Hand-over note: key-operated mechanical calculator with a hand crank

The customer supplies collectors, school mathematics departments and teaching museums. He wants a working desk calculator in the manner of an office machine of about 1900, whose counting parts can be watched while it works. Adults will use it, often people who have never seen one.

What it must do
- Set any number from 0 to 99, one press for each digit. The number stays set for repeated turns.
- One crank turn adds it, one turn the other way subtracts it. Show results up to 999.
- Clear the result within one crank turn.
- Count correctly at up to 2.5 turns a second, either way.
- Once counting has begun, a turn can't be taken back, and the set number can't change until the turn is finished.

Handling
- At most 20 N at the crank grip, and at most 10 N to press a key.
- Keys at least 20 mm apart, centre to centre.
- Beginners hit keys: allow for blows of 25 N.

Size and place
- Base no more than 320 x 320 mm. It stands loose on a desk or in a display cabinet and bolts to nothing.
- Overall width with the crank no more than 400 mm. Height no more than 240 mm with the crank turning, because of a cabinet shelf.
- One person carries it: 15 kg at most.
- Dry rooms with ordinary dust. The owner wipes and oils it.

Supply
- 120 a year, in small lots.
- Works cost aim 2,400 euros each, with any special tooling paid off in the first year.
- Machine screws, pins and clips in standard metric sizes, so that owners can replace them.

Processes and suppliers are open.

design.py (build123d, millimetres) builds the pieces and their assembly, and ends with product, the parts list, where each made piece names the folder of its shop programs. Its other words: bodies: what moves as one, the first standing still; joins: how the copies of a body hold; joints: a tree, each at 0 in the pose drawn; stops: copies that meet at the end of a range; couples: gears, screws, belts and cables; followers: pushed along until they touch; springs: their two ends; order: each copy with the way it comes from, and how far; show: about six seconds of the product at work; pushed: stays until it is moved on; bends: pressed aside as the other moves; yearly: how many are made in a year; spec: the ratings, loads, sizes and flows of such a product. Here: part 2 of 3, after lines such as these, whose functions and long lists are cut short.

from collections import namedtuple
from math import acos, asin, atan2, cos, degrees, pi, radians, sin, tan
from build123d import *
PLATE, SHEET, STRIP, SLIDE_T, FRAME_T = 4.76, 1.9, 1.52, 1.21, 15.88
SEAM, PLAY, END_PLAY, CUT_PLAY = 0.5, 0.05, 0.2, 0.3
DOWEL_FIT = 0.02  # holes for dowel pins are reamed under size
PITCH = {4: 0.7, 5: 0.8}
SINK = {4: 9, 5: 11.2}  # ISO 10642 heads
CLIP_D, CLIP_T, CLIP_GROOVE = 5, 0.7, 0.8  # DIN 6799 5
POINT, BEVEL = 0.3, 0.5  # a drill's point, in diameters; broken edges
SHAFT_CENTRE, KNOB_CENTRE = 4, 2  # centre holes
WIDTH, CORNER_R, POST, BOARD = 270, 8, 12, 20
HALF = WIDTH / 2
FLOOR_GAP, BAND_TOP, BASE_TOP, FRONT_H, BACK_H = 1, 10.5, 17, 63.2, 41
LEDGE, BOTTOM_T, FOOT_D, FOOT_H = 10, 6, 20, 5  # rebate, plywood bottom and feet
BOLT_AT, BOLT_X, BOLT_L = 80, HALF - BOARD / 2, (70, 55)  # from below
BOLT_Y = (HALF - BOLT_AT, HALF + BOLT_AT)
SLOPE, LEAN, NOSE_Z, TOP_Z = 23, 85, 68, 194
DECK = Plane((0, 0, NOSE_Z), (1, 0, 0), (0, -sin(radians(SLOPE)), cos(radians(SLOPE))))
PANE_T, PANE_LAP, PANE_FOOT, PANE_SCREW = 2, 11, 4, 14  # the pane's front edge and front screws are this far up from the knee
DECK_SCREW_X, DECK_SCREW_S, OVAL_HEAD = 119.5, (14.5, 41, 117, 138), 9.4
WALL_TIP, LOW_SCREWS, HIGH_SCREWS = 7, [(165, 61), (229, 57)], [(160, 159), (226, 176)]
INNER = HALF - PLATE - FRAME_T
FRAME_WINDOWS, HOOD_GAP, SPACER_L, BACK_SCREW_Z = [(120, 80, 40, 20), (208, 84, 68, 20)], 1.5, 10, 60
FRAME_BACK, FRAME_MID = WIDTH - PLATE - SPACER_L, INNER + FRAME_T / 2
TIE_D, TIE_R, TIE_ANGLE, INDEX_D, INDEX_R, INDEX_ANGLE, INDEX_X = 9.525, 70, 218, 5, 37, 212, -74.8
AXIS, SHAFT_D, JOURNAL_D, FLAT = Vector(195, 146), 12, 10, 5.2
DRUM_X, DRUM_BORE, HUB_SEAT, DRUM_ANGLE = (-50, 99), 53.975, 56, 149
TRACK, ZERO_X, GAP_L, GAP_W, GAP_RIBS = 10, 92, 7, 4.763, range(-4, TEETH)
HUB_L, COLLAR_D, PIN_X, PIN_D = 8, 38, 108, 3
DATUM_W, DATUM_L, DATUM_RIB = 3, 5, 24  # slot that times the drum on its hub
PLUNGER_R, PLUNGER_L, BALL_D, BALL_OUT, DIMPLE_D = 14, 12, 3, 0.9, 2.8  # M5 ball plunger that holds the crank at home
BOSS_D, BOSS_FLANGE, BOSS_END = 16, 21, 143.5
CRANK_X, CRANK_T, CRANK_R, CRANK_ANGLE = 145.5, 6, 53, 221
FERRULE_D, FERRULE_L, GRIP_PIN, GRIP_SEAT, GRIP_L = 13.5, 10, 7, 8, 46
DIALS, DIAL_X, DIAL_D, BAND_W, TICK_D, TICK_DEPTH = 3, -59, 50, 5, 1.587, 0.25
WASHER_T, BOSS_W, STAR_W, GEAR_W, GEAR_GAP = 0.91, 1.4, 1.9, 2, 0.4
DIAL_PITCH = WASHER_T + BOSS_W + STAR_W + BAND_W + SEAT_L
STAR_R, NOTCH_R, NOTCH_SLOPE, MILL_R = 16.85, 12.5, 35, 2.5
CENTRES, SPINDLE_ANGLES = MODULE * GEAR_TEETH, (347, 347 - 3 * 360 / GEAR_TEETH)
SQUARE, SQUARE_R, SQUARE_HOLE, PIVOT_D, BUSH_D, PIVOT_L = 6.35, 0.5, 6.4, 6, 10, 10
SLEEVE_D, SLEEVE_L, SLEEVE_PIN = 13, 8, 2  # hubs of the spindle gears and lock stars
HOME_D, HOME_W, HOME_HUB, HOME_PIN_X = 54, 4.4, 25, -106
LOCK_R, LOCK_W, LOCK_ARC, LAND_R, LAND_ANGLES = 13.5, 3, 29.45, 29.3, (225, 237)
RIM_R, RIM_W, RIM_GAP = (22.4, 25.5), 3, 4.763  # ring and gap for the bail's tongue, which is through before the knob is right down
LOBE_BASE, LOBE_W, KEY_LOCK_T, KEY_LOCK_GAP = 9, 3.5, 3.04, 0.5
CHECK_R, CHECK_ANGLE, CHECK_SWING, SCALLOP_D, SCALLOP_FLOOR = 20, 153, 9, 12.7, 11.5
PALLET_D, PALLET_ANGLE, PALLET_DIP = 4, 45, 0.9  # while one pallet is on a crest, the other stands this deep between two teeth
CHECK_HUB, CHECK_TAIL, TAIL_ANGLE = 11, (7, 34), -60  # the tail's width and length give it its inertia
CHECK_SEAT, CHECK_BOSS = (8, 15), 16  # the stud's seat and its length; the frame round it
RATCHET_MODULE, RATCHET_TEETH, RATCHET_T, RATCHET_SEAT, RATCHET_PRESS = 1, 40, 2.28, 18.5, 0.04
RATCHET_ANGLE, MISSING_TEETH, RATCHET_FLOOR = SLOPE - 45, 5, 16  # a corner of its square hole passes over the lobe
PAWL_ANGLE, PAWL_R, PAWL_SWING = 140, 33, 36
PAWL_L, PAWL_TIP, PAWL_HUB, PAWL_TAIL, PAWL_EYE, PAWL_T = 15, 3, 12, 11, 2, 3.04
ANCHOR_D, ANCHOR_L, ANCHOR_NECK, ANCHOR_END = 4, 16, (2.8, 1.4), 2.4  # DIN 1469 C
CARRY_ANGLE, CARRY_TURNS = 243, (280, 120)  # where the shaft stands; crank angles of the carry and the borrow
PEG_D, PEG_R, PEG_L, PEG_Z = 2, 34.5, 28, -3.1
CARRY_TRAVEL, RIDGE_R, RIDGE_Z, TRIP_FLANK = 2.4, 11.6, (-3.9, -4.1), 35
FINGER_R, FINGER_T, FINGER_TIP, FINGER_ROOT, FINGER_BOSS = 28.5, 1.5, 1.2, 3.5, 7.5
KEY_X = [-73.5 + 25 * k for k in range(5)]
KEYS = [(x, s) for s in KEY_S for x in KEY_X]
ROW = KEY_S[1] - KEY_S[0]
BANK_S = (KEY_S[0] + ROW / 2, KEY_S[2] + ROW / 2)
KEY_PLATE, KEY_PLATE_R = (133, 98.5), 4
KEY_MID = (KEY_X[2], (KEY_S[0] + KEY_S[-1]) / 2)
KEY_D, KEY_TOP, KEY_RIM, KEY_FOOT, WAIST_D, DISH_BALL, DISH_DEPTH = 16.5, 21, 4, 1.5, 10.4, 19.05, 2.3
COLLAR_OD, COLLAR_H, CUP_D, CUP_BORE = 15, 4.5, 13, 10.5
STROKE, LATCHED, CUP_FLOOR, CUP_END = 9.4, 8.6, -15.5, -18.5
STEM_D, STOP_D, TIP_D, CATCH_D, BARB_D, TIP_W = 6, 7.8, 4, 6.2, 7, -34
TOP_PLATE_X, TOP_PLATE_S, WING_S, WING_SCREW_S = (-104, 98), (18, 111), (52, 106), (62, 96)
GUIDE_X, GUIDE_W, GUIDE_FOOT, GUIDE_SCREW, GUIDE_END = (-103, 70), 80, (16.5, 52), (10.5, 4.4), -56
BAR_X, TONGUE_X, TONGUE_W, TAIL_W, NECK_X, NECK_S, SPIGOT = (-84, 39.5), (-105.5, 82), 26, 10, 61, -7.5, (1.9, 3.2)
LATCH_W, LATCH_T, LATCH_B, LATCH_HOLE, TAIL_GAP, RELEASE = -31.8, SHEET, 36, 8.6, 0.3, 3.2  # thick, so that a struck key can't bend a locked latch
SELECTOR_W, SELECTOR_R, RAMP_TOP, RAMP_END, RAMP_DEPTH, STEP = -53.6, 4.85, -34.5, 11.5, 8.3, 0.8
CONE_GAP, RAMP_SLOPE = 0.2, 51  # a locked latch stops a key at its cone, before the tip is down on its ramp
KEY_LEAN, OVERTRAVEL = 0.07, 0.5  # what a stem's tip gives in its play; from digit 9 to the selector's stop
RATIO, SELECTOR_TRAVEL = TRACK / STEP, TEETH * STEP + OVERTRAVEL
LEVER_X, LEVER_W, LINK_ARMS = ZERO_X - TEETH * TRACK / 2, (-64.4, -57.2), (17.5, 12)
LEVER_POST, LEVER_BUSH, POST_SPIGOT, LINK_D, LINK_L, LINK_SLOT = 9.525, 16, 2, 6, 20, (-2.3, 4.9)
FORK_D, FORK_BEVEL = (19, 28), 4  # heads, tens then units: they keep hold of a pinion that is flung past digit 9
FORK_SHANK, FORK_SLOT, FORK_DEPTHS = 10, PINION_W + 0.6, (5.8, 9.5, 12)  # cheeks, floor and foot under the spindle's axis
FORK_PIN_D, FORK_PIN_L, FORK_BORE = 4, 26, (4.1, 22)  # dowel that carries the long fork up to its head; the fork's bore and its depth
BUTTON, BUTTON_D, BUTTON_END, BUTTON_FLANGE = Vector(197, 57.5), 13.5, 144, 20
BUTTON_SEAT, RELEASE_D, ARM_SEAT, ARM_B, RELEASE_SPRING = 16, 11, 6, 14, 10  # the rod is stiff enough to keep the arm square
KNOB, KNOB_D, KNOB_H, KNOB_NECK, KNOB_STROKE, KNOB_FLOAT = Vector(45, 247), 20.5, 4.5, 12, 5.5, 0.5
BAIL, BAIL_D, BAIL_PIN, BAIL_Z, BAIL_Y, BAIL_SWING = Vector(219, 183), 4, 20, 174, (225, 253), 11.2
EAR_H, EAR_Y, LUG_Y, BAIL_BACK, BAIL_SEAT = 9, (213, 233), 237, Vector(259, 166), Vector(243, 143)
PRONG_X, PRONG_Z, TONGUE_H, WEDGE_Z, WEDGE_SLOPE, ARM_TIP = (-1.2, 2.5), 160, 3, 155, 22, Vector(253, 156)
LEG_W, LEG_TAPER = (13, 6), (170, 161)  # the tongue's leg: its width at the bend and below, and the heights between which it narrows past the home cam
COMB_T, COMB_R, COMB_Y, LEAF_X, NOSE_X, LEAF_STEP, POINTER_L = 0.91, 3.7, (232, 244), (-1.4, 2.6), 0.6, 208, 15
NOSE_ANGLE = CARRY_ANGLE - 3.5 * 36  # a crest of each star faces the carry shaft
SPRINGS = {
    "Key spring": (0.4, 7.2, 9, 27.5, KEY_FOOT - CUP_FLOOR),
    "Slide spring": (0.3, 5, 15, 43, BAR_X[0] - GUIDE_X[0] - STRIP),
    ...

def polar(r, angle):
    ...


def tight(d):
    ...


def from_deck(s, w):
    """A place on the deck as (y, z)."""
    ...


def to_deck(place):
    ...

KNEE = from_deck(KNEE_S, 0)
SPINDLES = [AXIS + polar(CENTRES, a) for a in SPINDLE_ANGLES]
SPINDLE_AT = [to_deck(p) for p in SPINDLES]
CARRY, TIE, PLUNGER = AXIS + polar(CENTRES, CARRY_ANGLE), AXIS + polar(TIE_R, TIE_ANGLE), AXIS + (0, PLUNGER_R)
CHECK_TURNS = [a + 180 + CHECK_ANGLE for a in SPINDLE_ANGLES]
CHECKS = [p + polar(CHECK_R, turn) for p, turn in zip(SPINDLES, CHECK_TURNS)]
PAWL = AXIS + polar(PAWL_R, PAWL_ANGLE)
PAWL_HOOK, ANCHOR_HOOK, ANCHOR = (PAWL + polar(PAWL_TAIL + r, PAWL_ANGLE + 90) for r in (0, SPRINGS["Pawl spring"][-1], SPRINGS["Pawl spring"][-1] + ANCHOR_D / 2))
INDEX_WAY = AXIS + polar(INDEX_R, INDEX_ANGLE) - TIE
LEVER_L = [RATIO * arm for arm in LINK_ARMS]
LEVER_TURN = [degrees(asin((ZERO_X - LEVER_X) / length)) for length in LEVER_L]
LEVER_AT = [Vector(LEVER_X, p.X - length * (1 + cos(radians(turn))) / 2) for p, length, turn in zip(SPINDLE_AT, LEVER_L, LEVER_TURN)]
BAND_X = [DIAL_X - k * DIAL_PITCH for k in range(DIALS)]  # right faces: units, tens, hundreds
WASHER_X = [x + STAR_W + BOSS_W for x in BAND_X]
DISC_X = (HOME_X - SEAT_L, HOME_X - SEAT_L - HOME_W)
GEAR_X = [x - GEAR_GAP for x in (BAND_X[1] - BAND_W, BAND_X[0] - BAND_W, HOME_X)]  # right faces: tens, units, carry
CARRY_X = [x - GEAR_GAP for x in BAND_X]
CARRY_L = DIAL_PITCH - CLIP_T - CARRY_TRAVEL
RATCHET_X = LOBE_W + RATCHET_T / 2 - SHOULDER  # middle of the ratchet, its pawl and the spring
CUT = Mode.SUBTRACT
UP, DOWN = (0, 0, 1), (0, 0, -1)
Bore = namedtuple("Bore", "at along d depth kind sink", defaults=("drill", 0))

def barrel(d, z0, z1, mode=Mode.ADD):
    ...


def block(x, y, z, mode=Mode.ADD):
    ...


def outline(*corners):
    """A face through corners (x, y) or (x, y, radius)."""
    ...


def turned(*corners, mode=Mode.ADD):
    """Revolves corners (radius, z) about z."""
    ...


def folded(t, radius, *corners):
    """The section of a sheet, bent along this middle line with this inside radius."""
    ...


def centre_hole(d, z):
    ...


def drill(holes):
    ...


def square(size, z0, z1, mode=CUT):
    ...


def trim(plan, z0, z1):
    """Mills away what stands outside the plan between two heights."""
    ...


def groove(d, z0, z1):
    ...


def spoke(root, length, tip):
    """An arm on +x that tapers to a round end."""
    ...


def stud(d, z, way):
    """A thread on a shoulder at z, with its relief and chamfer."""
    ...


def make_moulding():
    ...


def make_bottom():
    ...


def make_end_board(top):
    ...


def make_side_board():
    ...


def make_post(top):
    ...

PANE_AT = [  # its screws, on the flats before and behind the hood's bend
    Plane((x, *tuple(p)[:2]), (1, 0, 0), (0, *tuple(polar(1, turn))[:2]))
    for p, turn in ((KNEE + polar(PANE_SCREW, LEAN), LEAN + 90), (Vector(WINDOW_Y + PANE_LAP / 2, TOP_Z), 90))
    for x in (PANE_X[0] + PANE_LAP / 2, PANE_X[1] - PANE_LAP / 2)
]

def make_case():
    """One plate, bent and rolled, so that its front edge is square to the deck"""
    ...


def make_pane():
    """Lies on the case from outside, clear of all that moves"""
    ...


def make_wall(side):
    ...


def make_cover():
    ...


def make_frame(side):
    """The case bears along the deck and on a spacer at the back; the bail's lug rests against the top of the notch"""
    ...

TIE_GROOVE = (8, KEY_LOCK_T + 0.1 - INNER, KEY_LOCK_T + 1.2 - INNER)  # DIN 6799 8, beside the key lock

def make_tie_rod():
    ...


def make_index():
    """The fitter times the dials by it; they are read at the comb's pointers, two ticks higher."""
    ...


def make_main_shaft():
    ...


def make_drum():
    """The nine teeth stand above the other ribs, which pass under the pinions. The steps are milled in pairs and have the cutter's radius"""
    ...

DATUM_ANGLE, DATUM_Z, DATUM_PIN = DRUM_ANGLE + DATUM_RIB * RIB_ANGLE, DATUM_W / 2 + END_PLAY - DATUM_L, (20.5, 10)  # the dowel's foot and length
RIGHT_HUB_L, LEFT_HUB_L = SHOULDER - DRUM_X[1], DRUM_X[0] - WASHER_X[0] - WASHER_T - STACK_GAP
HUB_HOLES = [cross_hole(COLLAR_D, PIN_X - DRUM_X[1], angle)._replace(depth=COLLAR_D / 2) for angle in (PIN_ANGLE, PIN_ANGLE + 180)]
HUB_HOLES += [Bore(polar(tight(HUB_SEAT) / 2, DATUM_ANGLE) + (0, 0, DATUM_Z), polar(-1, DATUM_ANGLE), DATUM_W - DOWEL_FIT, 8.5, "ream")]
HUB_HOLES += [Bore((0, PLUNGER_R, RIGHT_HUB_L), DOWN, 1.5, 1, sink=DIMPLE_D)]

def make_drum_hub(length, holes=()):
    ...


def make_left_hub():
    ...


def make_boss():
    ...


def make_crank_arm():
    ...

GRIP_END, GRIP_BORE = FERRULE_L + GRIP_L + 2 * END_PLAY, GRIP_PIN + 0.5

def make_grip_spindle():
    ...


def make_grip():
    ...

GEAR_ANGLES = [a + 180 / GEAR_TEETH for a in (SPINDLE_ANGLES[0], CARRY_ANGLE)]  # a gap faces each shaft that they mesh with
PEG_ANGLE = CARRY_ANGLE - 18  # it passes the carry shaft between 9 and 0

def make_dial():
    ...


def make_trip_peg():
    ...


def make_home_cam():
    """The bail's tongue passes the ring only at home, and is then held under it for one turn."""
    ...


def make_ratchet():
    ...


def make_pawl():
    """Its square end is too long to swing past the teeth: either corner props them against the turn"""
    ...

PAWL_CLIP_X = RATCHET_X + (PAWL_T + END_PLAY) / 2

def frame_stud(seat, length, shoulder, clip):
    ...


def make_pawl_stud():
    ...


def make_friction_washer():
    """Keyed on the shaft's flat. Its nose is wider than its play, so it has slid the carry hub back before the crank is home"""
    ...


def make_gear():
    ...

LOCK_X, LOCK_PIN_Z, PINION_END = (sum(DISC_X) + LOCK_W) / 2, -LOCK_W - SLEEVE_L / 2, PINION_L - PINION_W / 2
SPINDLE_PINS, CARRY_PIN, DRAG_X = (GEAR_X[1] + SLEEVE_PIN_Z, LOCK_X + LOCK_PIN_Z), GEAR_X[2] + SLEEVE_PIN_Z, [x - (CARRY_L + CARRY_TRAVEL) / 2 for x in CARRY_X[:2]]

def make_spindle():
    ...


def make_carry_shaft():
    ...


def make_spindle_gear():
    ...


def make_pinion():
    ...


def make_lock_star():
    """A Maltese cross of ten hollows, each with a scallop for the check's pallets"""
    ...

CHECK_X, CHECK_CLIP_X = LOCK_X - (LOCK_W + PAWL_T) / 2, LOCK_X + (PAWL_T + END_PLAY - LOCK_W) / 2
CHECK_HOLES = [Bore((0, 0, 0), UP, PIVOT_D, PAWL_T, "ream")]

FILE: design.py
def make_overthrow_check():
    """The star lies toward -x. At rest the tail's weight leans one pallet on a crest"""
    (width, length), crest = CHECK_TAIL, LOCK_R + PALLET_D / 2
    pallets = [polar(r, angle) - (CHECK_R, 0) for r, angle in ((crest, PALLET_ANGLE), (crest - PALLET_DIP, -PALLET_ANGLE))]
    with BuildPart() as part:
        with BuildSketch():
            with BuildLine(mode=Mode.PRIVATE) as bow:
                ThreePointArc(pallets[0], (0, 0), pallets[1])
            SlotArc(bow.wire(), PALLET_D)
            Circle(CHECK_HUB / 2)
            add(Rot(0, 0, TAIL_ANGLE) * spoke(width / 2, length, width / 2))
            fillet(vertices().sort_by_distance((0, 0, 0))[:5], 1)
        extrude(amount=PAWL_T)
        drill(CHECK_HOLES)
    return part.part


def make_check_stud():
    return frame_stud(*CHECK_SEAT, CHECK_X, CHECK_CLIP_X)


def finger_plan():
    with BuildSketch(mode=Mode.PRIVATE) as plan:
        Circle(FINGER_BOSS)
        with Locations([Rot(0, 0, -turn) for turn in CARRY_TURNS]):
            add(spoke(FINGER_ROOT, FINGER_R, FINGER_TIP))
        fillet(plan.vertices().filter_by(lambda v: Vector(v).length < FINGER_BOSS + 1 and abs(v.Y) > 0.01), MILL_R)
    return plan.face()


def carry_hub_blank():
    right, left, face = *RIDGE_Z, FINGER_T - CARRY_L
    with BuildPart() as part:
        turned((0, 0), (RIDGE_R + right / tan(radians(TRIP_FLANK)), 0), (RIDGE_R, right), (RIDGE_R, left), (RIDGE_R + face - left, face, 0.12),
               (FINGER_R, face), (FINGER_R, -CARRY_L), (0, -CARRY_L))
    return part.part


def make_carry_hub():
    """One finger carries and the other borrows. Half a turn round, the same hub serves the hundreds 20 degrees later"""
    with BuildPart() as part:
        add(carry_hub_blank())
        trim(finger_plan(), -CARRY_L, FINGER_T + END_PLAY - CARRY_L)
        square(SQUARE_HOLE, -CARRY_L, 0)
    return part.part


# Keyboard, as (x, s, w)
KEY_TAP = Bore((0, 0, KEY_FOOT), UP, 4, 8, "tap")


def make_key():
    with BuildPart() as part:
        r, waist, neck = KEY_D / 2, WAIST_D / 2, COLLAR_H + STROKE - 0.15
        turned((0, KEY_FOOT), (waist, KEY_FOOT), (waist, neck), (r - 1, KEY_TOP - KEY_RIM - 0.5), (r, KEY_TOP - KEY_RIM, 1), (r, KEY_TOP, 1.2), (0, KEY_TOP))
        with Locations((0, 0, KEY_TOP - DISH_DEPTH + DISH_BALL / 2)):
            Sphere(DISH_BALL / 2, mode=CUT)
        drill([KEY_TAP])
    return part.part


def make_key_stem(stock=0):
    """The barb is wider than its catch, so that one key frees another with room to spare"""
    catch, cone, tip, barb = LATCH_W + LATCHED, LATCH_W + LATCH_T + CONE_GAP, TIP_D / 2, BARB_D / 2
    with BuildPart() as part:
        turned((0, catch), (CATCH_D / 2, catch), (barb, catch - 1.8), (barb, cone + barb - tip), (tip, cone), (tip, TIP_W - tip, tip - 0.1), (0, TIP_W - tip))
        barrel(TIP_D, catch, CUP_END)
        barrel(STOP_D, catch + 3.1, CUP_END)
        barrel(STEM_D - PLAY + 2 * stock, CUP_END, KEY_FOOT)
        stud(4, KEY_FOOT, 1)
    return part.part


def make_key_collar():
    with BuildPart() as part:
        seat, cup, flange = tight(CUP_D) / 2, CUP_D / 2 - 0.1, COLLAR_OD / 2
        turned((0, CUP_END), (cup, CUP_END), (cup, -2 * PLATE - 1), (seat, -2 * PLATE), (seat, 0), (flange, 0), (flange, COLLAR_H, 1), (0, COLLAR_H))
        barrel(CUP_BORE, CUP_FLOOR, COLLAR_H, CUT)
        barrel(STEM_D, CUP_END, CUP_FLOOR, CUT)
    return part.part


def make_key_plate():
    with BuildPart() as part:
        with BuildSketch():
            with Locations(KEY_MID):
                RectangleRounded(*KEY_PLATE, KEY_PLATE_R)
            with Locations(KEYS):
                Circle(CUP_D / 2 + 0.15, mode=CUT)
        extrude(amount=PLATE)
    return part.part


WING_SCREWS = [(side * FRAME_MID, s) for side in (1, -1) for s in WING_SCREW_S]
GUIDE_SCREWS = [(x + GUIDE_SCREW[0], KEY_MID[1] + side * GUIDE_SCREW[1]) for x in GUIDE_X for side in (1, -1)]
TOP_PLATE_HOLES = [
    *[Bore((*p, PLATE), DOWN, CUP_D, PLATE, "ream") for p in KEYS],
    *[Bore((*p, PLATE), DOWN, 4.5, PLATE, sink=SINK[4]) for p in WING_SCREWS],
    *[Bore(p + (0, 0, PLATE), DOWN, PIVOT_D, PLATE, "ream", SINK[4]) for p in LEVER_AT],
    *[Bore((*p, PLATE), DOWN, 4, PLATE, "tap") for p in GUIDE_SCREWS],
]


def make_top_plate():
    with BuildPart() as part:
        block(TOP_PLATE_X, TOP_PLATE_S, (0, PLATE))
        block((0.8 - INNER - FRAME_T, INNER + FRAME_T - 0.8), WING_S, (0, PLATE))
        fillet(part.edges().filter_by(Axis.Z), 2)
        drill(TOP_PLATE_HOLES)
    return part.part


GUIDE_SLOTS = [(s - KEY_MID[1], w + t / 2) for s in BANK_S for w, t in ((LATCH_W, LATCH_T), (SELECTOR_W, SLIDE_T))]
GUIDE_SLOT = [(TONGUE_W + CUT_PLAY, t + CUT_PLAY) for t in (LATCH_T, SLIDE_T)]  # for a latch and a selector


def make_guide():
    with BuildPart() as part:
        mid = -2 * PLATE - STRIP / 2
        extrude(Plane.XZ * folded(STRIP, STRIP, (STRIP / 2, GUIDE_END), (STRIP / 2, mid), (GUIDE_FOOT[0], mid)), GUIDE_FOOT[1] / 2, both=True)
        block((0, STRIP), (-GUIDE_W / 2, GUIDE_W / 2), (GUIDE_END, LATCH_W + 8))
        with BuildSketch(Plane.YZ):
            for k, size in enumerate(GUIDE_SLOT):
                with Locations(GUIDE_SLOTS[k::2]):
                    Rectangle(*size)
        extrude(amount=STRIP, mode=CUT)
        with Locations([(GUIDE_SCREW[0], side * GUIDE_SCREW[1]) for side in (1, -1)]):
            barrel(4.5, GUIDE_END, 0, CUT)
    return part.part


def slide_plan(width, start, *tail):
    """A latch or selector from the left: spring spigot, tongue, shoulder that stops on the guide, body, neck past the lever's post, tongue."""
    (x0, x1), (spigot, slit), tongue, stop = BAR_X, SPIGOT, TONGUE_W / 2, GUIDE_X[0] + STRIP + SELECTOR_TRAVEL
    half = [(start, spigot), (x0, spigot), (x0, slit), (start, slit), (start, tongue), (stop, tongue), (stop, tongue + 2), (x0 - 2, tongue + 2),
            (x0 - 2, width / 2), (x1 + 2, width / 2), (x1 + 2, tongue), (TONGUE_X[1], tongue), *tail]
    neck = outline((x1, NECK_S), (NECK_X, NECK_S), (NECK_X, -LATCH_B), (x1, -LATCH_B))
    return outline(*dict.fromkeys(half + [(x, -y) for x, y in half[::-1]])) - neck

def make_latch():
    """Rests against the ten stems"""
    tail = [(x, TAIL_W / 2) for x in (TONGUE_X[1], INNER - PLATE - TAIL_GAP)]
    with BuildPart() as part:
        extrude(slide_plan(LATCH_B, KEY_LOCK_T + KEY_LOCK_GAP - INNER, *tail), LATCH_T, UP)
        with Locations([(x + (LATCH_HOLE - TIP_D) / 2, side * ROW / 2) for x in KEY_X for side in (1, -1)]):
            barrel(LATCH_HOLE, 0, LATCH_T, CUT)
    return part.part


LAND_X = [KEY_X[digit % 5] + digit * STEP + KEY_LEAN - TIP_D / 2 for digit in range(10)]
RAMP_FLOOR, LINK_X = TIP_W - TIP_D / 2 - STROKE - 1, LEVER_X + (ZERO_X - LEVER_X) / RATIO


def ramp(digit, stock):
    """The notch under a key, as (x, w): a slope, then an upright land, so that the key's depth doesn't change the digit."""
    run = tan(radians(RAMP_SLOPE))
    x, knee, top = LAND_X[digit] + stock, TIP_W - RAMP_DEPTH - stock / run, RAMP_TOP + 1
    back = KEY_X[digit % 5] + RAMP_END if digit % 5 < 4 else BAR_X[1] + 3
    return outline((x - (top - knee) * run, top), (x, knee), (x, RAMP_FLOOR), (back, RAMP_FLOOR), (back, top))

def link_slot(stock=0):
    with BuildSketch(mode=Mode.PRIVATE) as slot, Locations((LINK_X, sum(LINK_SLOT) / 2)):
        SlotCenterToCenter(LINK_SLOT[1] - LINK_SLOT[0], LINK_D + PLAY - 2 * stock, rotation=90)
    return slot.face()


def make_selector(stock=0):
    """Its ten lands and the link pin's slot are milled in one set-up"""
    with BuildPart() as part:
        mid = SELECTOR_W + SLIDE_T / 2
        channel = folded(SLIDE_T, SELECTOR_R, (-ROW / 2, RAMP_TOP), (-ROW / 2, mid), (ROW / 2, mid), (ROW / 2, RAMP_TOP))
        extrude(Plane.YZ.offset(BAR_X[0]) * channel, BAR_X[1] - BAR_X[0], (1, 0, 0))
        extrude(Pos(0, 0, SELECTOR_W) * slide_plan(ROW - SLIDE_T - 2 * SELECTOR_R, TONGUE_X[0]), SLIDE_T, UP)
        for digit in range(10):
            extrude(Plane.XZ * ramp(digit, stock), ROW, (0, 1 if digit > 4 else -1, 0), mode=CUT)
        extrude(Pos(0, 0, SELECTOR_W) * link_slot(stock), SLIDE_T, UP, mode=CUT)
    return part.part


def lever_holes(bank):
    eye = (FORK_PIN_D - DOWEL_FIT, PIVOT_D)[bank]
    return [Bore((0, y, 0), DOWN, d, PLATE, "ream") for y, d in ((0, BUSH_D), (LINK_ARMS[bank], LINK_D - DOWEL_FIT), (LEVER_L[bank], eye))]


def make_lever(bank):
    """Its link pin runs in the selector's slot, so the pinion is driven both ways"""
    with BuildPart() as part:
        with BuildSketch():
            Circle(BUSH_D / 2 + 3)
            add(Rot(0, 0, 90) * spoke(BUSH_D / 2 + 3, LEVER_L[bank], 3))
            with Locations((0, LEVER_L[bank])):
                Circle(FORK_SHANK / 2 + 1)
        extrude(amount=-PLATE)
        drill(lever_holes(bank))
    return part.part


FORK_HOLE = Bore((0, 0, LEVER_W[0] - SPINDLE_AT[0].Y), UP, *FORK_BORE)


def make_fork(bank):
    """Straddles the pinion's teeth. The long one swivels on its lever's dowel, the short one in its lever's end"""
    (cheeks, floor, foot), lever = FORK_DEPTHS, LEVER_W[bank] - SPINDLE_AT[bank].Y
    with BuildPart() as part:
        barrel(FORK_D[bank], -foot, -cheeks)
        barrel(FORK_SHANK, lever, -foot)
        if bank == 0:
            chamfer(part.edges().filter_by(GeomType.CIRCLE).group_by(Edge.radius)[-1].sort_by(Axis.Z)[0], FORK_BEVEL)  # clears the units pinion
            drill([FORK_HOLE])
        else:
            barrel(PIVOT_D - PLAY, lever - PLATE, lever)
        block((-FORK_SLOT / 2, FORK_SLOT / 2), (-FORK_D[bank], FORK_D[bank]), (-floor, 0), CUT)
        chamfer(part.edges().group_by(Axis.Z)[-1].filter_by(GeomType.LINE), BEVEL)  # lead-in for the teeth
    return part.part


POST_TAP = Bore((0, 0, POST_SPIGOT - 2 * PLATE), DOWN, 4, 11, "tap")


def make_lever_post(bank):
    with BuildPart() as part:
        clip = LEVER_W[bank] - PLATE - CLIP_T
        barrel(PIVOT_D - DOWEL_FIT, -2 * PLATE, POST_SPIGOT - 2 * PLATE)
        barrel(LEVER_POST, LEVER_W[bank] - PLATE + LEVER_BUSH + END_PLAY, -2 * PLATE)
        barrel(PIVOT_D - PLAY, clip - 1.2, -2 * PLATE)
        groove(CLIP_D, clip, clip + CLIP_GROOVE)
        drill([POST_TAP])
    return part.part


KEY_LOCK_HOLES = [Bore(to_deck(TIE), UP, TIE_D + 0.075, KEY_LOCK_T)]
KEY_LOCK_FALL = degrees((HOME_HUB / 2 - LOBE_BASE) / (to_deck(AXIS) - to_deck(TIE)).X)


def make_key_lock():
    """Lies as (s, w). Off home its nose falls beside the ends of both latches, so that no key can go down or come up"""
    pivot, shaft = to_deck(TIE), to_deck(AXIS)
    nose, edge, tail = BANK_S[0] - TAIL_W, LATCH_W + LATCH_T + 0.8, shaft.Y - HOME_HUB / 2
    with BuildPart() as part:
        with BuildSketch():
            add(outline((nose, edge, 2), (pivot.X, edge), (pivot.X + 20, tail - 7), (shaft.X + 10, tail - 6, 2), (shaft.X + 10, tail, 2), (pivot.X, tail), (nose, edge + 10, 2)))
            with Locations(pivot):
                Circle(TIE_D)
        extrude(amount=KEY_LOCK_T)
        drill(KEY_LOCK_HOLES)
    return part.part


# Key release: z is the product's x
ARM_X = INNER - PLATE
ROD_TIP, ROD_SHOULDER = RELEASE - INNER - FRAME_T, RELEASE_SPRING - INNER - FRAME_T
ARM_HOLES = [Bore(BUTTON, UP, ARM_SEAT, PLATE, "ream"), Bore(TIE, UP, 10, PLATE)]


def make_release_rod():
    with BuildPart() as part:
        barrel(RELEASE_D - PLAY, ROD_SHOULDER, ARM_X)
        barrel(5, ROD_TIP, 0)
        barrel(tight(ARM_SEAT), ARM_X, INNER)
        stud(5, INNER, 1)
    return part.part


def make_release_arm():
    """Lies as (y, z) and slides on the tie rod. The button or the bail's wedge pushes it against the tails of both latches"""
    w = LATCH_W + LATCH_T / 2
    with BuildPart() as part:
        with BuildSketch():
            add(folded(ARM_B, 4, from_deck(BANK_S[0] - TAIL_W, w), from_deck(BANK_S[1] + 20, w), TIE, BUTTON, (ARM_TIP.X, ARM_TIP.Y - 45), ARM_TIP))
            with Locations(BUTTON, TIE):
                Circle(ARM_B / 2 + 4)
        extrude(amount=PLATE)
        drill(ARM_HOLES)
    return part.part


BUTTON_SLOT = (1.2, 7, 1)  # wide, long, deep
BUTTON_TAP, BUTTON_BORE = Bore((0, 0, INNER), UP, 5, 10, "tap"), BUTTON_D + 0.5


def make_button():
    with BuildPart() as part:
        r = (BUTTON_D - 3 * PLAY) / 2
        turned((0, INNER), (r, INNER), (r, BUTTON_END, 1), (0, BUTTON_END))
        with BuildSketch(Plane.XY.offset(BUTTON_END)):
            SlotOverall(BUTTON_SLOT[1], BUTTON_SLOT[0])
        extrude(amount=-BUTTON_SLOT[2], mode=CUT)
        drill([BUTTON_TAP])
    return part.part


def make_button_collar():
    with BuildPart() as part:
        bore, seat = BUTTON_BORE / 2, tight(BUTTON_SEAT) / 2
        turned((bore, 0.5 - PLATE), (seat, 0.5 - PLATE), (seat, 0), (BUTTON_FLANGE / 2, 0), (BUTTON_FLANGE / 2, 2, 1), (bore, 2))
    return part.part


# Clearing
CLIP_Z = (-PLATE - KNOB_FLOAT - 1.2, -PLATE - KNOB_FLOAT)  # groove for a DIN 6799 9 clip


def make_knob():
    with BuildPart() as part:
        r, neck, top, tip = KNOB_D / 2, (KNOB_NECK - PLAY) / 2, KNOB_STROKE + KNOB_H, BAIL_Z + SHEET - TOP_Z
        turned((0, KNOB_STROKE), (r, KNOB_STROKE, 1), (r, top, 1.5), (0, top))
        barrel(2 * neck, CLIP_Z[1], KNOB_STROKE)
        barrel(9, *CLIP_Z)
        turned((0, CLIP_Z[0]), (neck, CLIP_Z[0]), (neck, tip, neck - 0.3), (0, tip))
        centre_hole(KNOB_CENTRE, top)
    return part.part


BAIL_END = INNER - END_PLAY
BAIL_EDGE = BAIL_END - 2 * SHEET
COMB_SCREWS = [(x + sum(LEAF_X) / 2, sum(COMB_Y) / 2) for x in BAND_X]
BAIL_HOLES = [Bore((*p, BAIL_Z + SHEET), DOWN, 3.4, SHEET) for p in COMB_SCREWS]
BAIL_HOLES += [Bore((side * BAIL_END, BAIL.X, BAIL.Y), (-side, 0, 0), BAIL_D + 0.1, SHEET) for side in (1, -1)]


def bail_plan():
    y0, y1 = BAIL_Y
    half = [(BAIL_EDGE, y0), (BAIL_EDGE, LUG_Y), (INNER + 14, LUG_Y), (INNER + 14, y1)]
    return outline(*half, *[(-x, y) for x, y in half[::-1]])


def make_bail():
    """Lifts the comb, frees the keys with its wedge, and swings a prong into the way of each dial's lug"""
    mid, y, leg = BAIL_Z + SHEET / 2, BAIL_Y[0] - 1.5 * SHEET, DISC_X[1] - RIM_W - 0.6
    edge, low = leg - LEG_W[1] + LEG_W[0], AXIS.Y - TONGUE_H / 2
    ear = folded(SHEET, SHEET, (-leg, mid), (BAIL_END - SHEET / 2, mid), (BAIL_END - SHEET / 2, BAIL.Y + EAR_H / 2))
    prongs = [(x + PRONG_X[0], PRONG_X[1] - PRONG_X[0], PRONG_Z) for x in BAND_X] + [(leg - LEG_W[1], LEG_W[0], low)]
    relief = outline((edge, LEG_TAPER[0]), (leg, LEG_TAPER[1]), (leg, low + TONGUE_H), (leg + RIM_W, low + TONGUE_H), (leg + RIM_W, low), (edge, low))
    stiffener = folded(SHEET, SHEET, (BAIL_Y[1], mid), (BAIL_BACK.X, mid), BAIL_BACK)
    point, rise = INNER + 0.5, (BAIL_BACK.Y - WEDGE_Z) * tan(radians(WEDGE_SLOPE))
    wedge = outline((point, WEDGE_Z), (point + 5, WEDGE_Z), (INNER + 14, BAIL_BACK.Y), (point - rise, BAIL_BACK.Y))
    with BuildPart() as part:
        extrude(Plane.XZ.offset(-EAR_Y[0]) * ear, EAR_Y[1] - EAR_Y[0], (0, 1, 0))
        block((0, INNER), (EAR_Y[0], BAIL_Y[0]), (BAIL_Z, BAIL.Y - EAR_H / 2), CUT)
        mirror(about=Plane.YZ)
        extrude(Pos(0, 0, BAIL_Z) * bail_plan(), SHEET, UP)
        extrude(Plane.YZ * stiffener, INNER + 14, both=True)
        extrude(Plane.XZ.offset(-BAIL_BACK.X) * wedge, SHEET / 2, both=True)
        for x, width, z in prongs:
            extrude(Plane.YZ.offset(x) * folded(SHEET, SHEET, (BAIL_Y[1], mid), (y, mid), (y, z)), width, (1, 0, 0))
        extrude(Plane.XZ.offset(-y) * relief, SHEET, both=True, mode=CUT)
        drill(BAIL_HOLES)
    return part.part


COMB_BENDS = (-10, -56, 90)  # root, leg and nose


def comb_line():
    """The leaves' middle line, as (y, z): each nose sits in the notch at NOSE_ANGLE, and its end points at the digit that is read."""
    z, r = BAIL_Z + SHEET + COMB_T / 2, COMB_R + COMB_T / 2
    centre = AXIS + polar(NOTCH_R + (COMB_R + COMB_T) / cos(radians(NOTCH_SLOPE)), NOSE_ANGLE)
    fall, leg = -COMB_BENDS[0], -sum(COMB_BENDS[:2])
    root, nose = Vector(BAIL_Y[0] - 3, z), centre + polar(r * 2**0.5, leg + 225)
    knee = Axis(root, polar(1, fall)).intersect(Axis(nose, polar(1, leg)))
    return [Vector(COMB_Y[1], z), root, Vector(knee), nose, nose + polar(POINTER_L, leg + 90)]


def make_comb():
    left, right = LEAF_X
    leaf = outline((left, COMB_Y[1]), (left, LEAF_STEP + 5), (NOSE_X, LEAF_STEP), (NOSE_X, KNEE.X), (right, KNEE.X), (right, COMB_Y[1]))
    with BuildPart() as part:  # a detent and pointer for each dial
        with BuildSketch():
            with Locations(COMB_SCREWS[1]):
                Rectangle(DIALS * DIAL_PITCH, COMB_Y[1] - COMB_Y[0])
            with Locations([(x, 0) for x in BAND_X]):
                add(leaf)
            with Locations(COMB_SCREWS):
                Circle(1.7, mode=CUT)
        extrude(amount=TOP_Z, dir=UP)
        extrude(Plane.YZ * folded(COMB_T, COMB_R, *comb_line()), HALF, both=True, mode=Mode.INTERSECT)
    return part.part


def make_spring(name):
    wire, outside, _, _, fitted = SPRINGS[name]
    with BuildPart() as part:
        barrel(outside, 0, fitted)
        barrel(outside - 2 * wire, 0, fitted, CUT)
    return part.part


# Standard parts
def make_screw(d, length, head, height, style):
    """Style: "oval" and "slotted" have a slot, "flush" a hexagon socket, "pan" a cross recess."""
    with BuildPart() as part:
        r = head / 2
        barrel(d, -length, 0)
        if style in ("oval", "flush"):
            turned((0, 0), (r, 0), (0, -r))
        if style == "oval":
            turned((0, 0), (r, 0), (r / 2.2, height, 1.5 * r), (0, height))
        elif style != "flush":
            turned((0, 0), (r, 0), (r, height, height / 2), (0, height))
        if style == "flush":
            with BuildSketch():
                RegularPolygon(d * 0.3, 6, major_radius=False)
            extrude(amount=-d / 2, mode=CUT)
        else:
            for angle in (0, 90) if style == "pan" else (0,):
                with Locations(Pos(0, 0, height) * Rot(0, 0, angle)):
                    Box(r if style == "pan" else head, d / 4.5, 0.7 * d, mode=CUT)
    return part.part


def make_sleeve(outside, bore, length):
    with BuildPart() as part:
        barrel(outside, 0, length)
        if bore:
            barrel(bore, 0, length, CUT)
    return part.part


def make_foot():
    with BuildPart() as part:
        turned((0, 0), (FOOT_D / 2, 0), (FOOT_D / 2, -0.1), (0.42 * FOOT_D, -FOOT_H), (0, -FOOT_H))
    return part.part


def make_plunger():
    with BuildPart() as part:
        barrel(5, -PLUNGER_L, 0)
        barrel(BALL_D + 0.1, -0.6 * PLUNGER_L, -0.2, CUT)
        barrel(BALL_D - 0.1, -0.2, 0, CUT)
        block((-5, 5), (-0.4, 0.4), (-PLUNGER_L, 0.9 - PLUNGER_L), CUT)
    return part.part


def make_ball():
    with BuildPart() as part, Locations((0, 0, BALL_OUT - BALL_D / 2)):
        Sphere(BALL_D / 2)
    return part.part


def make_clip(groove, outside, t):
    with BuildPart() as part:
        barrel(outside, 0, t)
        barrel(groove, 0, t, CUT)
        block((0, outside), (-0.42 * groove, 0.42 * groove), (0, t), CUT)
    return part.part


def make_anchor():
    with BuildPart() as part:
        neck, width = ANCHOR_NECK
        barrel(ANCHOR_D, ANCHOR_END - ANCHOR_L, ANCHOR_END)
        groove(neck, -width / 2, width / 2)
    return part.part


def make_nut():
    with BuildPart() as part:
        with BuildSketch():
            RegularPolygon(2.75, 6, major_radius=False)
            Circle(1.5, mode=CUT)
        extrude(amount=2.4)
    return part.part


def across(x, place=(0, 0), angle=0):
    """Lays a piece's z along the product's x, at (y, z)."""
    return Plane.YZ.offset(x).location * Pos(Vector(place)) * Rot(0, 0, angle)


def outward(side, x, place):
    return across(side * x, place, 60) * Rot(0 if side > 0 else 180, 0, 0)


def crosswise(place, length):
    """Lays a pin or spring along the y of this place, with its middle on the axis."""
    return place * Rot(90, 0, 0) * Pos(0, 0, -length / 2)


def on_deck(x, s, w=0):
    return DECK.location * Pos(x, s, w)


FLIP, ALONG_X = Rot(180, 0, 0), Rot(0, 90, 0)
MIDDLE = [Pos(0, HALF, 0) * Rot(0, 0, a) for a in (0, 180, 90, 270)]
SHAFTS = [(p, a + 180) for p, a in zip((*SPINDLES, CARRY), (*SPINDLE_ANGLES, CARRY_ANGLE))]  # tens, units, carry
LEVERS = [on_deck(p.X, p.Y, w) * Rot(0, 0, -turn) for p, w, turn in zip(LEVER_AT, LEVER_W, LEVER_TURN)]
LINKS = [place * Pos(0, arm, -PLATE) for place, arm in zip(LEVERS, LINK_ARMS)]
FORKS = [on_deck(ZERO_X, (p + polar(length, 90 - turn)).Y, at.Y) for p, length, turn, at in zip(LEVER_AT, LEVER_L, LEVER_TURN, SPINDLE_AT)]
LEVER_SWING = [turn + degrees(asin((LEVER_X - ZERO_X + RATIO * SELECTOR_TRAVEL) / length)) for turn, length in zip(LEVER_TURN, LEVER_L)]
LEVER_RATE = [turn / (ZERO_X - LEVER_X) for turn in LEVER_TURN]  # degrees for a millimetre of the pinion
INDEX_TURN = degrees(atan2(INDEX_WAY.Y, INDEX_WAY.X))
GRIP = AXIS + polar(CRANK_R, CRANK_ANGLE)

if __name__ == "__main__":
    moulding, side_board, front_post, back_post = make_moulding(), make_side_board(), make_post(FRONT_H), make_post(BACK_H)
    key, stem, collar, guide, latch, selector = make_key(), make_key_stem(), make_key_collar(), make_guide(), make_latch(), make_selector()
    spindle, pinion, spindle_gear, lock_star, carry_hub = make_spindle(), make_pinion(), make_spindle_gear(), make_lock_star(), make_carry_hub()
    dial, wheel, washer, peg, check, check_stud = make_dial(), make_gear(), make_friction_washer(), make_trip_peg(), make_overthrow_check(), make_check_stud()
    spring = {name: make_spring(name) for name in SPRINGS}
    oval, pan, cap = make_screw(5, 10, OVAL_HEAD, 1.2, "oval"), make_screw(5, 12, 9.5, 3, "slotted"), make_screw(4, 8, 12, 2.25, "slotted")
    small_pan = make_screw(4, 6, 8, 2.4, "slotted")
    flush4, flush5, wood = make_screw(4, 12, SINK[4], 0, "flush"), make_screw(5, 25, SINK[5], 0, "flush"), make_screw(4, 30, 8, 0, "flush")
    bolts = [make_screw(5, length, SINK[5], 0, "flush") for length in BOLT_L]
    pan4, pan3, nut, foot, clip = make_screw(4, 6, 8, 3.1, "pan"), make_screw(3, 6, 5.6, 2.4, "pan"), make_nut(), make_foot(), make_clip(CLIP_D, 11, CLIP_T)

    bush, lever_bush, spacer = make_sleeve(BUSH_D, PIVOT_D, PIVOT_L), make_sleeve(BUSH_D, PIVOT_D, LEVER_BUSH), make_sleeve(10, 5.3, SPACER_L)
    pivot, link, drum_pin, sleeve_pin = make_sleeve(BAIL_D, 0, BAIL_PIN), make_sleeve(LINK_D, 0, LINK_L), make_sleeve(PIN_D, PIN_D - 1.2, 24), make_sleeve(SLEEVE_PIN, SLEEVE_PIN - 0.8, 12)
    assembly = Compound(children=[
        *[place * moulding for place in MIDDLE],  # Moulding
        Pos(0, HALF, FOOT_H) * make_bottom(),  # Bottom-1
        Pos(0, 0, 0) * make_end_board(FRONT_H),  # Front board-1
        Pos(0, WIDTH, 0) * Rot(0, 0, 180) * make_end_board(BACK_H),  # Back board-1
        *[across(x) * side_board for x in (HALF - BOARD, -HALF)],  # Side board
        *[Pos(side * (HALF - POST), POST, BASE_TOP) * Rot(0, 0, a) * front_post for side, a in ((1, 270), (-1, 180))],  # Front post

        *[Pos(side * (HALF - POST), WIDTH - POST, BASE_TOP) * Rot(0, 0, a) * back_post for side, a in ((1, 0), (-1, 90))],  # Back post
        *[place * Pos(x, -BOLT_X, FLOOR_GAP + (SINK[5] - 8) / 2) * FLIP * wood for place in MIDDLE[:2] for x in (-BOLT_AT, BOLT_AT)],  # Wood screw
        *[Pos(x, BOLT_Y[0], FLOOR_GAP) * FLIP * bolts[0] for x in (BOLT_X, -BOLT_X)],  # Front bolt
        *[Pos(x, BOLT_Y[1], FLOOR_GAP) * FLIP * bolts[1] for x in (BOLT_X, -BOLT_X)],  # Back bolt
        *[place * Pos(HALF - BOARD - 12, HALF - BOARD - 12, FOOT_H) * foot for place in MIDDLE],  # Foot
        Pos(0, 0, 0) * make_case(),  # Case-1
        across(HALF - PLATE) * make_wall(1),  # Right wall-1
        across(-HALF) * make_wall(-1),  # Left wall-1
        across(HALF - PLATE, AXIS) * make_cover(),  # Cover-1
        Pos(0, 0, 0) * make_pane(),  # Pane-1
        *[p.location * Pos(0, 0, PANE_T) * small_pan for p in PANE_AT],  # Pane screw
        *[on_deck(x, s) * Rot(0, 0, 70) * oval for x in (-DECK_SCREW_X, DECK_SCREW_X) for s in DECK_SCREW_S],  # Oval screw
        *[outward(side, HALF, p) * oval for side in (1, -1) for p in HIGH_SCREWS],  # Oval screw
        *[outward(side, HALF, p) * pan for side in (1, -1) for p in LOW_SCREWS],  # Wall screw
        across(INNER) * make_frame(1),  # Right frame-1
        across(-INNER - FRAME_T) * make_frame(-1),  # Left frame-1
        *[Pos(x, FRAME_BACK, BACK_SCREW_Z) * Rot(-90, 0, 0) * spacer for x in (FRAME_MID, -FRAME_MID)],  # Back spacer
        *[Pos(x, WIDTH, BACK_SCREW_Z) * Rot(-90, 0, 0) * flush5 for x in (FRAME_MID, -FRAME_MID)],  # Back screw
        across(0, TIE, INDEX_TURN) * make_tie_rod(),  # Tie rod-1
        *[outward(side, INNER + FRAME_T, TIE) * flush5 for side in (1, -1)],  # Tie screw
        across(INDEX_X, TIE, INDEX_TURN) * ALONG_X * make_index(),  # Index-1
        across(-INNER, from_deck(0, 0), SLOPE) * make_key_lock(),  # Key lock-1
        across(TIE_GROOVE[1], TIE, 90) * make_clip(TIE_GROOVE[0], 16, 1),  # Tie clip-1
        across(0, AXIS) * make_boss(),  # Boss-1
        across(-INNER - 10, AXIS) * make_sleeve(BOSS_D, JOURNAL_D, 10),  # Main bush-1
        *[outward(side, INNER, p) * bush for side in (1, -1) for p, _ in SHAFTS],  # Spindle bush
        across(INNER, PLUNGER) * FLIP * make_plunger(),  # Plunger-1
        across(INNER, PLUNGER) * FLIP * make_ball(),  # Plunger ball-1
        across(0, AXIS, CARRY_ANGLE) * make_main_shaft(),  # Main shaft-1
        across(0, AXIS, DRUM_ANGLE) * make_drum(),  # Drum-1
        across(DRUM_X[1], AXIS) * make_drum_hub(RIGHT_HUB_L, HUB_HOLES),  # Right hub-1
        across(DRUM_X[1] + DATUM_Z, AXIS, DATUM_ANGLE) * ALONG_X * Pos(0, 0, DATUM_PIN[0]) * make_sleeve(DATUM_W, 0, DATUM_PIN[1]),  # Datum pin-1
        across(DRUM_X[0], AXIS) * FLIP * make_left_hub(),  # Left hub-1
        across(0, AXIS) * make_home_cam(),  # Home cam-1
        across(RATCHET_X - RATCHET_T / 2, AXIS, RATCHET_ANGLE) * make_ratchet(),  # Ratchet-1
        across(RATCHET_X - PAWL_T / 2, PAWL, PAWL_ANGLE) * make_pawl(),  # Pawl-1
        across(0, PAWL) * make_pawl_stud(),  # Pawl stud-1
        across(PAWL_CLIP_X, PAWL, PAWL_ANGLE + 180) * clip,  # Pawl clip-1
        across(RATCHET_X, ANCHOR) * make_anchor(),  # Spring anchor-1
        across(RATCHET_X, PAWL_HOOK, PAWL_ANGLE + 90) * ALONG_X * spring["Pawl spring"],  # Pawl spring-1
        across(WASHER_X[0] + WASHER_T, AXIS) * spring["Friction spring"],  # Friction spring-1
        *[across(x, AXIS, CARRY_ANGLE) * washer for x in WASHER_X],  # Friction washer
        *[crosswise(across(x, AXIS, CRANK_ANGLE), 24) * drum_pin for x in (PIN_X, HOME_PIN_X)],  # Drum pin
        crosswise(across(CRANK_X + CRANK_T / 2, AXIS, CRANK_ANGLE), 16) * make_sleeve(PIN_D, PIN_D - 1.2, 16),  # Cross pin-1
        across(CRANK_X, AXIS, CRANK_ANGLE) * make_crank_arm(),  # Crank arm-1
        across(CRANK_X + CRANK_T, GRIP) * make_grip_spindle(),  # Grip spindle-1
        across(CRANK_X + CRANK_T + FERRULE_L + END_PLAY, GRIP) * make_grip(),  # Grip-1
        across(CRANK_X + CRANK_T + GRIP_END, GRIP, 60) * cap,  # Cap screw-1
        *[across(x, AXIS) * dial for x in BAND_X],  # Dial
        *[across(x + PEG_Z, AXIS, PEG_ANGLE) * ALONG_X * peg for x in BAND_X[:2]],  # Trip peg
        *[across(x, AXIS, GEAR_ANGLES[k // 2]) * wheel for k, x in enumerate(GEAR_X)],  # Gear
        *[across(0, *at) * spindle for at in SHAFTS[:2]],  # Spindle
        across(0, *SHAFTS[2]) * make_carry_shaft(),  # Carry shaft-1
        across(GEAR_X[0] - GEAR_W, *SHAFTS[0]) * FLIP * spindle_gear,  # Spindle gear-1
        across(GEAR_X[1], *SHAFTS[1]) * spindle_gear,  # Spindle gear-2
        across(GEAR_X[2], *SHAFTS[2]) * spindle_gear,  # Spindle gear-3
        *[across(LOCK_X, *at) * lock_star for at in SHAFTS[:2]],  # Lock star
        *[across(CHECK_X, *at) * check for at in zip(CHECKS, CHECK_TURNS)],  # Overthrow check
        *[across(0, p) * check_stud for p in CHECKS],  # Check stud
        *[across(CHECK_CLIP_X, p, 180) * clip for p in CHECKS],  # Check clip
        *[crosswise(across(x, *at), 12) * sleeve_pin for x in SPINDLE_PINS for at in SHAFTS[:2]],  # Spindle pin
        crosswise(across(CARRY_PIN, *SHAFTS[2]), 12) * sleeve_pin,  # Carry pin-1
        *[across(ZERO_X, *at) * pinion for at in SHAFTS[:2]],  # Pinion
        *[across(ZERO_X + PINION_END, *at) * clip for at in SHAFTS[:2]],  # Zero clip
        *[across(x, *SHAFTS[2]) * Rot(0, 0, a) * carry_hub for x, a in zip(CARRY_X, (0, 180))],  # Carry hub
        *[across(x, *SHAFTS[2]) * clip for x in CARRY_X],  # Carry clip
        *[crosswise(across(x, *SHAFTS[2]), SQUARE_HOLE) * spring["Drag spring"] for x in DRAG_X],  # Drag spring
        on_deck(0, 0, -PLATE) * make_key_plate(),  # Key plate-1
        on_deck(0, 0, -2 * PLATE) * make_top_plate(),  # Top plate-1
        *[on_deck(*tuple(p)[:2], -PLATE) * flush4 for p in WING_SCREWS + LEVER_AT],  # Plate screw
        *[on_deck(*p) * key for p in KEYS],  # Key
        *[on_deck(*p) * stem for p in KEYS],  # Key stem
        *[on_deck(*p) * collar for p in KEYS],  # Key collar
        *[on_deck(*p, CUP_FLOOR) * spring["Key spring"] for p in KEYS],  # Key spring
        *[on_deck(x, KEY_MID[1]) * guide for x in GUIDE_X],  # Guide
        *[on_deck(*p, -2 * PLATE - STRIP) * FLIP * pan4 for p in GUIDE_SCREWS],  # Guide screw
        *[on_deck(0, s, LATCH_W) * latch for s in BANK_S],  # Latch
        *[on_deck(0, s) * selector for s in BANK_S],  # Selector
        *[on_deck(GUIDE_X[0] + STRIP, KEY_MID[1] + s, w) * ALONG_X * spring["Slide spring"] for s, w in GUIDE_SLOTS],  # Slide spring
        on_deck(LEVER_X, LEVER_AT[0].Y) * make_lever_post(0),  # Long post-1
        on_deck(LEVER_X, LEVER_AT[1].Y) * make_lever_post(1),  # Short post-1
        LEVERS[0] * make_lever(0),  # Long lever-1
        LEVERS[1] * make_lever(1),  # Short lever-1
        LEVERS[0] * Pos(0, LEVER_L[0], -PLATE) * make_sleeve(FORK_PIN_D, 0, FORK_PIN_L),  # Fork pin-1
        FORKS[0] * make_fork(0),  # Long fork-1
        FORKS[1] * make_fork(1),  # Short fork-1
        *[place * link for place in LINKS],  # Link pin
        *[place * Pos(0, 0, -PLATE) * lever_bush for place in LEVERS],  # Lever bush
        *[place * Pos(0, 0, -PLATE - CLIP_T) * clip for place in LEVERS],  # Lever clip
        across(0, BUTTON) * make_release_rod(),  # Release rod-1
        across(ARM_X) * make_release_arm(),  # Release arm-1
        across(0, BUTTON) * make_button(),  # Button-1
        across(HALF, BUTTON) * make_button_collar(),  # Button collar-1
        across(-INNER - FRAME_T, BUTTON) * spring["Button spring"],  # Button spring-1
        Pos(KNOB.X, KNOB.Y, TOP_Z) * make_knob(),  # Knob-1
        Pos(KNOB.X, KNOB.Y, TOP_Z + CLIP_Z[1] - 1.1) * make_clip(9, 18.5, 1.1),  # Knob clip-1
        Pos(0, 0, 0) * make_bail(),  # Bail-1
        *[outward(side, INNER + FRAME_T - BAIL_PIN, BAIL) * pivot for side in (1, -1)],  # Bail pivot
        *[Pos(x, BAIL_SEAT.X, BAIL_SEAT.Y) * spring["Bail spring"] for x in (FRAME_MID, -FRAME_MID)],  # Bail spring
        Pos(0, 0, 0) * make_comb(),  # Comb-1
        *[Pos(*p, BAIL_Z + SHEET + COMB_T) * pan3 for p in COMB_SCREWS],  # Comb screw
        *[Pos(*p, BAIL_Z) * FLIP * nut for p in COMB_SCREWS],  # Comb nut
    ])

STEEL, SHEET_STEEL, TURNED, BRASS, ALLOY = "mild steel S235", "steel DC01", "free-cutting steel 11SMnPb30", "brass C360", "aluminium 6061-T6"
ENAMEL, BLACK = "#3b3834 paint", "blackened steel"
AGED = "#75593d bronze"  # brass and bronze leave the machines bright and are darkened in a patina bath
MADE = {
    ("mahogany", "#572c1c mahogany"): ["Front board", "Back board", "Side board"],
    ("mahogany", "#46291b mahogany"): ["Moulding"],
    ("rosewood", "#33241e varnish"): ["Front post", "Back post", "Grip"],
    ("plywood", "plywood"): ["Bottom"],
    (STEEL, ENAMEL): ["Case", "Right wall", "Left wall", "Cover", "Key plate"],
    (STEEL, BLACK): ["Tie rod", "Release arm", "Key lock"],
    (STEEL, "nickel steel"): ["Crank arm"],
    (SHEET_STEEL, BLACK): ["Guide", "Bail"],
    (TURNED, BLACK): ["Key", "Key stem", "Key collar", "Knob", "Button", "Button collar", "Release rod", "Pinion", "Lock star", "Trip peg", "Short post", "Long post", "Pawl stud", "Check stud"],
    (TURNED, "nickel steel"): ["Grip spindle"],
    ("steel C45", BLACK): ["Main shaft", "Spindle", "Carry shaft"],
    ("alloy steel 42CrMo4", BLACK): ["Ratchet"],
    ("wear steel 450 HB", BLACK): ["Pawl", "Overthrow check"],
    (BRASS, AGED): ["Drum", "Right hub", "Left hub", "Home cam", "Index"],
    ("phosphor bronze", "#3b3834 metal"): ["Boss"],
    (ALLOY, "#75593d anodised"): ["Dial"],
    (ALLOY, "#1e1e1e anodised"): ["Right frame", "Left frame", "Top plate", "Short lever", "Long lever"],
    ("acetal (POM)", "#1e1e1e plastic"): ["Gear", "Spindle gear", "Carry hub", "Short fork", "Long fork"],
    ("clear acrylic (PMMA)", "#dfe6e6 plastic"): ["Pane"],
    ("spring steel", BLACK): ["Comb", "Friction washer", "Latch", "Selector"],
    ("spring steel", "steel"): list(SPRINGS),
}

STANDARD = {
    "Wood screw": "WOOD 4x30", "Front bolt": f"ISO10642 M5x{BOLT_L[0]}", "Back bolt": f"ISO10642 M5x{BOLT_L[1]}", "Foot": f"FOOT {FOOT_D}x{FOOT_H}",
    "Tie screw": "ISO10642 M5x25", "Back screw": "ISO10642 M5x25", "Plate screw": "ISO10642 M4x12", "Guide screw": "ISO7045 M4x6", "Comb screw": "ISO7045 M3x6", "Comb nut": "ISO4032 M3",
    "Lever clip": f"DIN6799 {CLIP_D}", "Zero clip": f"DIN6799 {CLIP_D}", "Carry clip": f"DIN6799 {CLIP_D}", "Pawl clip": f"DIN6799 {CLIP_D}", "Check clip": f"DIN6799 {CLIP_D}",
    "Tie clip": "DIN6799 8", "Knob clip": "DIN6799 9",
    "Datum pin": f"ISO2338 {DATUM_W}x{DATUM_PIN[1]}", "Link pin": f"ISO2338 {LINK_D}x{LINK_L}", "Bail pivot": f"ISO2338 {BAIL_D}x{BAIL_PIN}",
    "Fork pin": f"ISO2338 {FORK_PIN_D}x{FORK_PIN_L}",
}
BRONZE, BALL_PLUNGER = "sintered bronze SINT-A50, oil-soaked", "ball plunger M5 x 12, slot, steel, 6 to 12 N"


def thread(male, d, z0, z1):
    return [{"male": male, "d": d, "pitch": PITCH[d], "from": [0, 0, z0], "to": [0, 0, z1]}]


def unit(name, material, finish, grams, **more):
    return {"bought": name, "material": material, "finish": finish, "grams": grams, **more}


PIECES = {name: {"folder": name.lower().replace(" ", "_"), "material": material, "finish": finish} for (material, finish), names in MADE.items() for name in names}
